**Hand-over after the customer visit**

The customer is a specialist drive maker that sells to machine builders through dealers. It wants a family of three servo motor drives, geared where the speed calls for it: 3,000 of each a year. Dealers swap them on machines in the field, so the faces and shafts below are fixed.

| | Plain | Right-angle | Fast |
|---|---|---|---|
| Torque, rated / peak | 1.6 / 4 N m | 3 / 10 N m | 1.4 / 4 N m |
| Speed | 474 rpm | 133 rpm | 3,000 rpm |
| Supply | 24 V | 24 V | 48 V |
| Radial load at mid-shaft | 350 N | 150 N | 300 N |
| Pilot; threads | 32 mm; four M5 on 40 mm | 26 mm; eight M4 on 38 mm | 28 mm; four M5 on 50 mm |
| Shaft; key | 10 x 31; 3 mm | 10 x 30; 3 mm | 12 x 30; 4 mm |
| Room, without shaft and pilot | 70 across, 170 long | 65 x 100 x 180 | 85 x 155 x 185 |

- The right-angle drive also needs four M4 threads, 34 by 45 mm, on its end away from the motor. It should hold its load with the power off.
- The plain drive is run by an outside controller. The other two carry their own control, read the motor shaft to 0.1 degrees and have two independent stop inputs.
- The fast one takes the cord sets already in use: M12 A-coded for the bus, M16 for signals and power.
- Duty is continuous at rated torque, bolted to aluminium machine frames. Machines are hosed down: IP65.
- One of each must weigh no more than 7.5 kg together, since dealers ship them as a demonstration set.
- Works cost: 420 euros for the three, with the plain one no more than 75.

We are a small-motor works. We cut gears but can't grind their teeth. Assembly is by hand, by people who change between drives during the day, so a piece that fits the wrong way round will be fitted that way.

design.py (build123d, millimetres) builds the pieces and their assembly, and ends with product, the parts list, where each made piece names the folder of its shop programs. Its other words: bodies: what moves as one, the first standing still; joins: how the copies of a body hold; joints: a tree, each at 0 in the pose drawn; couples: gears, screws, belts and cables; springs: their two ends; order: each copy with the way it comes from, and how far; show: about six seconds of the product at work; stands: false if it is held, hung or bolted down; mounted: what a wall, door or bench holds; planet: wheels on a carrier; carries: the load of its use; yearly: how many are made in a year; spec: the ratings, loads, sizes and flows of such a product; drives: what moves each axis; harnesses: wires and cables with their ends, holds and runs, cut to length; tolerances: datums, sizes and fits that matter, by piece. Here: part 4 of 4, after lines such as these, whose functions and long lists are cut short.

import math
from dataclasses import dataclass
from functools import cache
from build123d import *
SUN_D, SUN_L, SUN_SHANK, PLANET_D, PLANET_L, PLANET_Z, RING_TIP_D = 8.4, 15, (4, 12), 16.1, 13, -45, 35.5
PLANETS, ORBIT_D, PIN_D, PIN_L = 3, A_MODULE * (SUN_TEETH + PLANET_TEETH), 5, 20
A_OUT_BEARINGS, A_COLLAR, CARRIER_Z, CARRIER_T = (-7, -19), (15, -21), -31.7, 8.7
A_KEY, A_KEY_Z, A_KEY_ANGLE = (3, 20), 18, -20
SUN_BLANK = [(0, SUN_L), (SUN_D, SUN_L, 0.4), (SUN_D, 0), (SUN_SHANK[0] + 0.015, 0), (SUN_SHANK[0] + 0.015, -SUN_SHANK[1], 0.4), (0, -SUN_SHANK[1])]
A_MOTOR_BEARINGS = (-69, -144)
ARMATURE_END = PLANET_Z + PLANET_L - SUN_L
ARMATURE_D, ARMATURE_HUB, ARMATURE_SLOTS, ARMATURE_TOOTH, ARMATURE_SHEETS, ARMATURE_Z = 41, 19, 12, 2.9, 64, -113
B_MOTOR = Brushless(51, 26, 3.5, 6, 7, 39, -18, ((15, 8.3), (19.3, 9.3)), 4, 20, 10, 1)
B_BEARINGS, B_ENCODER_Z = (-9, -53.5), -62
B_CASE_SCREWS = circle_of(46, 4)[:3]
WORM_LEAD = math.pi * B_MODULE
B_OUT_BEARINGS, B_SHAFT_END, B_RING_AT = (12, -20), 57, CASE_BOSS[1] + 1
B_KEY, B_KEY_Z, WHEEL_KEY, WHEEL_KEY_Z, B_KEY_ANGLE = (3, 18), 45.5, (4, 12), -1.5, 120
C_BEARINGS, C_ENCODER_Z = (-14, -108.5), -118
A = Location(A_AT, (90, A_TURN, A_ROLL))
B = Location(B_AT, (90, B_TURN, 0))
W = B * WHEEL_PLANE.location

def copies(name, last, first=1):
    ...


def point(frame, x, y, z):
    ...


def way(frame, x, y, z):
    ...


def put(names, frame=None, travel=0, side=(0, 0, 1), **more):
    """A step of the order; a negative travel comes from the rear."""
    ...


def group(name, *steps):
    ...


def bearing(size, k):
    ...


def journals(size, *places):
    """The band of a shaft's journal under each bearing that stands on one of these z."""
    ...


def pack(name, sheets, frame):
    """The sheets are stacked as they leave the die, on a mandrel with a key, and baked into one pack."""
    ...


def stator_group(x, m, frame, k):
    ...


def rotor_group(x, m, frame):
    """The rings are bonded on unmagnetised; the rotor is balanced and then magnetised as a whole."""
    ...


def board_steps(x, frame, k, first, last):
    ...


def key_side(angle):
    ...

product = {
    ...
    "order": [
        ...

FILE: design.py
        group("drive B", put("B front shield-1"), put("Shield pin-1", B, -15), put(bearing("608", 3), B, -25), put("B bore circlip-1", B, -20),
              rotor_group("B", B_MOTOR, B), put("@B rotor", B, -75), put("B shaft circlip-1", B, 60), put("B input seal-1", B, 60),
              put("Worm-1", B, 40),  # against a sleeve under the shaft's rear shoulder, which is still bare
              put(bearing("608", 4), B, -20), put("Encoder magnet-1", B, -10),
              put("B front O-ring-1", B, -55), stator_group("B", B_MOTOR, B, 1), put("@B stator", B, -60),
              group("B rear", put("B rear shield-1"), put("Small wave washer-2", B, 25), put("B housing O-ring-1", B, 10), put("Cover pin-1", B, -15), put("Shield pin-2", B, 15)),
              put("@B rear", B, -35), put("Lead bush-1", B, -20), put(copies("B tie screw", 4), B, 55), *board_steps("B", B, 1, 1, 4), put("B cover gasket-1", B, -40),
              group("B cover", put("B electronics cover-1"), put(["B power socket-1", "B logic socket-1"], B, 15, (0, 1, 0))),
              put("@B cover", B, -45), put(copies("B cover screw", 4), B, -55), put(["Rating label-1", "Type label-1"], B, 10, (0, 1, 0)),
              group("B gearbox", put("Worm case-1"), put("Worm tip bush-1", B, -55),
                    group("B wheel", put("B output shaft-1"), put("Wheel key-1", W, 10, key_side(B_KEY_ANGLE)), put("Worm wheel-1", W, -35),
                          put("Shaft spacer-2", W, -20), put(bearing("6000", 2), W, -15), put(bearing("6000", 1), W, 50)),
                    put("@B wheel", W, -85), group("B side", put("Side cover-1"), put("Shim-1", W, 15), put("Side cover O-ring-1", W, 15)),
                    put("@B side", W, -25), put(copies("Side cover screw", 4), W, -20),
                    put("B output seal-1", W, 45), put("B output circlip-1", W, 30), put("B output key-1", W, 10, key_side(B_KEY_ANGLE))),
              put("Pilot O-ring-1", B, 55), put("@B gearbox", B, 55, lead=WORM_LEAD, at=point(B, 0, 0, 0)),  # the worm is wound into the wheel's throat
              *[put(screw, path=[way(B, 0, 0, 12.5), way(B, x, y + 10, 0)]) for screw, (x, y) in zip(copies("Case screw", 3), B_CASE_SCREWS)]),
        {"put": ["@drive B"], "from": [0, 0, 1], "travel": 150},

        group("drive A", put("A rear shield-1"), put("Small wave washer-1", A, 15), put(bearing("608", 2), A, 15), put("Grommet-1", A, -15), put("Timing pin-1", A, 15),
              put(copies("Board spacer", 4), A, 10), put("Filter board-1", A, 15), put(copies("Carbon brush", 2), A, 15),
              put(copies("Brush holder", 2), A, 15), put(copies("Holder screw", 4), A, 25),
              group("armature", put("Armature shaft-1"), pack("Armature", ARMATURE_SHEETS, A), put("@Armature pack", A, 70),
                    put("Commutator-1", A, -30), put("Armature winding-1", in_place="wound"), put(bearing("608", 1), A, 30), put("Sun gear-1", A, 20)),
              put("@armature", A, 40),  # its chamfer parts the brushes, which have no springs yet
              *[put(f"Brush {piece}-{k}", A, 15 * side, (1, 0, 0)) for k, side in ((1, 1), (2, -1)) for piece in ("spring", "cap")],
              group("A field", put("A motor tube-1"), put("Magnet cage-1", A, 30), put(copies("A stator magnet", 2), A, -70)), put("@A field", A, 115),
              put("A front shield-1", A, 45), put(copies("Sealing washer", 2), A, -10), put(copies("A tie screw", 2), A, -90),
              put("Gearhead adapter-1", A, 35), put(copies("Adapter screw", 4), A, 25), put("Thrust washer-1", A, 25), put("Ring gear-1", A, 25),
              put(copies("Planet gear", PLANETS), A, 25),
              group("A head", put("A output flange-1"), put(bearing("6001", 1), A, -40), put(["Bearing spacer-1", "Shaft spacer-1"], A, -35),
                    put(bearing("6001", 2), A, -30), put("A bore circlip-1", A, -20),
                    group("A carrier", put("Planet carrier-1"), put("A output shaft-1", A, 20), put(copies("Planet pin", PLANETS), A, -15)),
                    put("@A carrier", A, -70), put("A shaft circlip-1", A, 35)),
              put("@A head", A, 25), put(copies("Gearhead screw", 4), A, 60), put(copies("Sealing plug", 4), A, 10),
              put("A output key-1", A, 10, key_side(A_KEY_ANGLE))),
        {"put": ["@drive A"], "from": [0, 0, 1], "travel": 150},
    ],
    "show": [
        {"move": {"A output": 180, "B output": 90, "C output": 360}, "seconds": 1.5},
        {"move": {"A output": 720, "B output": 360, "C output": 1440}, "seconds": 3, "steady": True},
        {"move": {"A output": 360, "B output": 180, "C output": 720}, "seconds": 1.5},
    ],
    "carries": [{"on": ["A output shaft-1"], "newtons": 350}, {"on": ["B output shaft-1"], "newtons": 150}, {"on": ["C rotor shaft-1"], "newtons": 300}],
    "stands": False,
    "mounted": ["Gearhead adapter-1", "Worm case-1", "C front flange-1"],
    "tolerances": {"Armature shaft": {"features": [{"at": [0, 0, -SUN_SHANK[1] / 2], "size": "H6"}, *journals("608", A_MOTOR_BEARINGS[0] - ARMATURE_END)]},
                   "A output shaft": {"features": journals("6001", A_OUT_BEARINGS[0])},
                   "B rotor shaft": {"features": journals("608", *B_BEARINGS)},
                   "B output shaft": {"features": journals("6000", *B_OUT_BEARINGS)},
                   "C rotor shaft": {"features": journals("6002", *C_BEARINGS)},
                   "Sun gear": {"features": [{"at": [SUN_BLANK[3][0] / 2, 0, -SUN_SHANK[1] / 2], "size": "js5"}]}},
    # The watts are the sum of all three and the volts are C's; A and B take 24 V
    "spec": {"grams": 6650, "volts": 48, "watts": 750, "ip": 65,
             "loads": [{"joint": "A output", "newton_metres": 4}, {"joint": "B output", "newton_metres": 10}, {"joint": "C output", "newton_metres": 4}],
             "mates": [["A output flange-1", "PCD 40"], ["C front flange-1", "PCD 50"],
                       ["Bus socket-1", "M12x1"], ["Signal socket-1", "M16x0.75"], ["C power socket-1", "M16x0.75"]]},
}
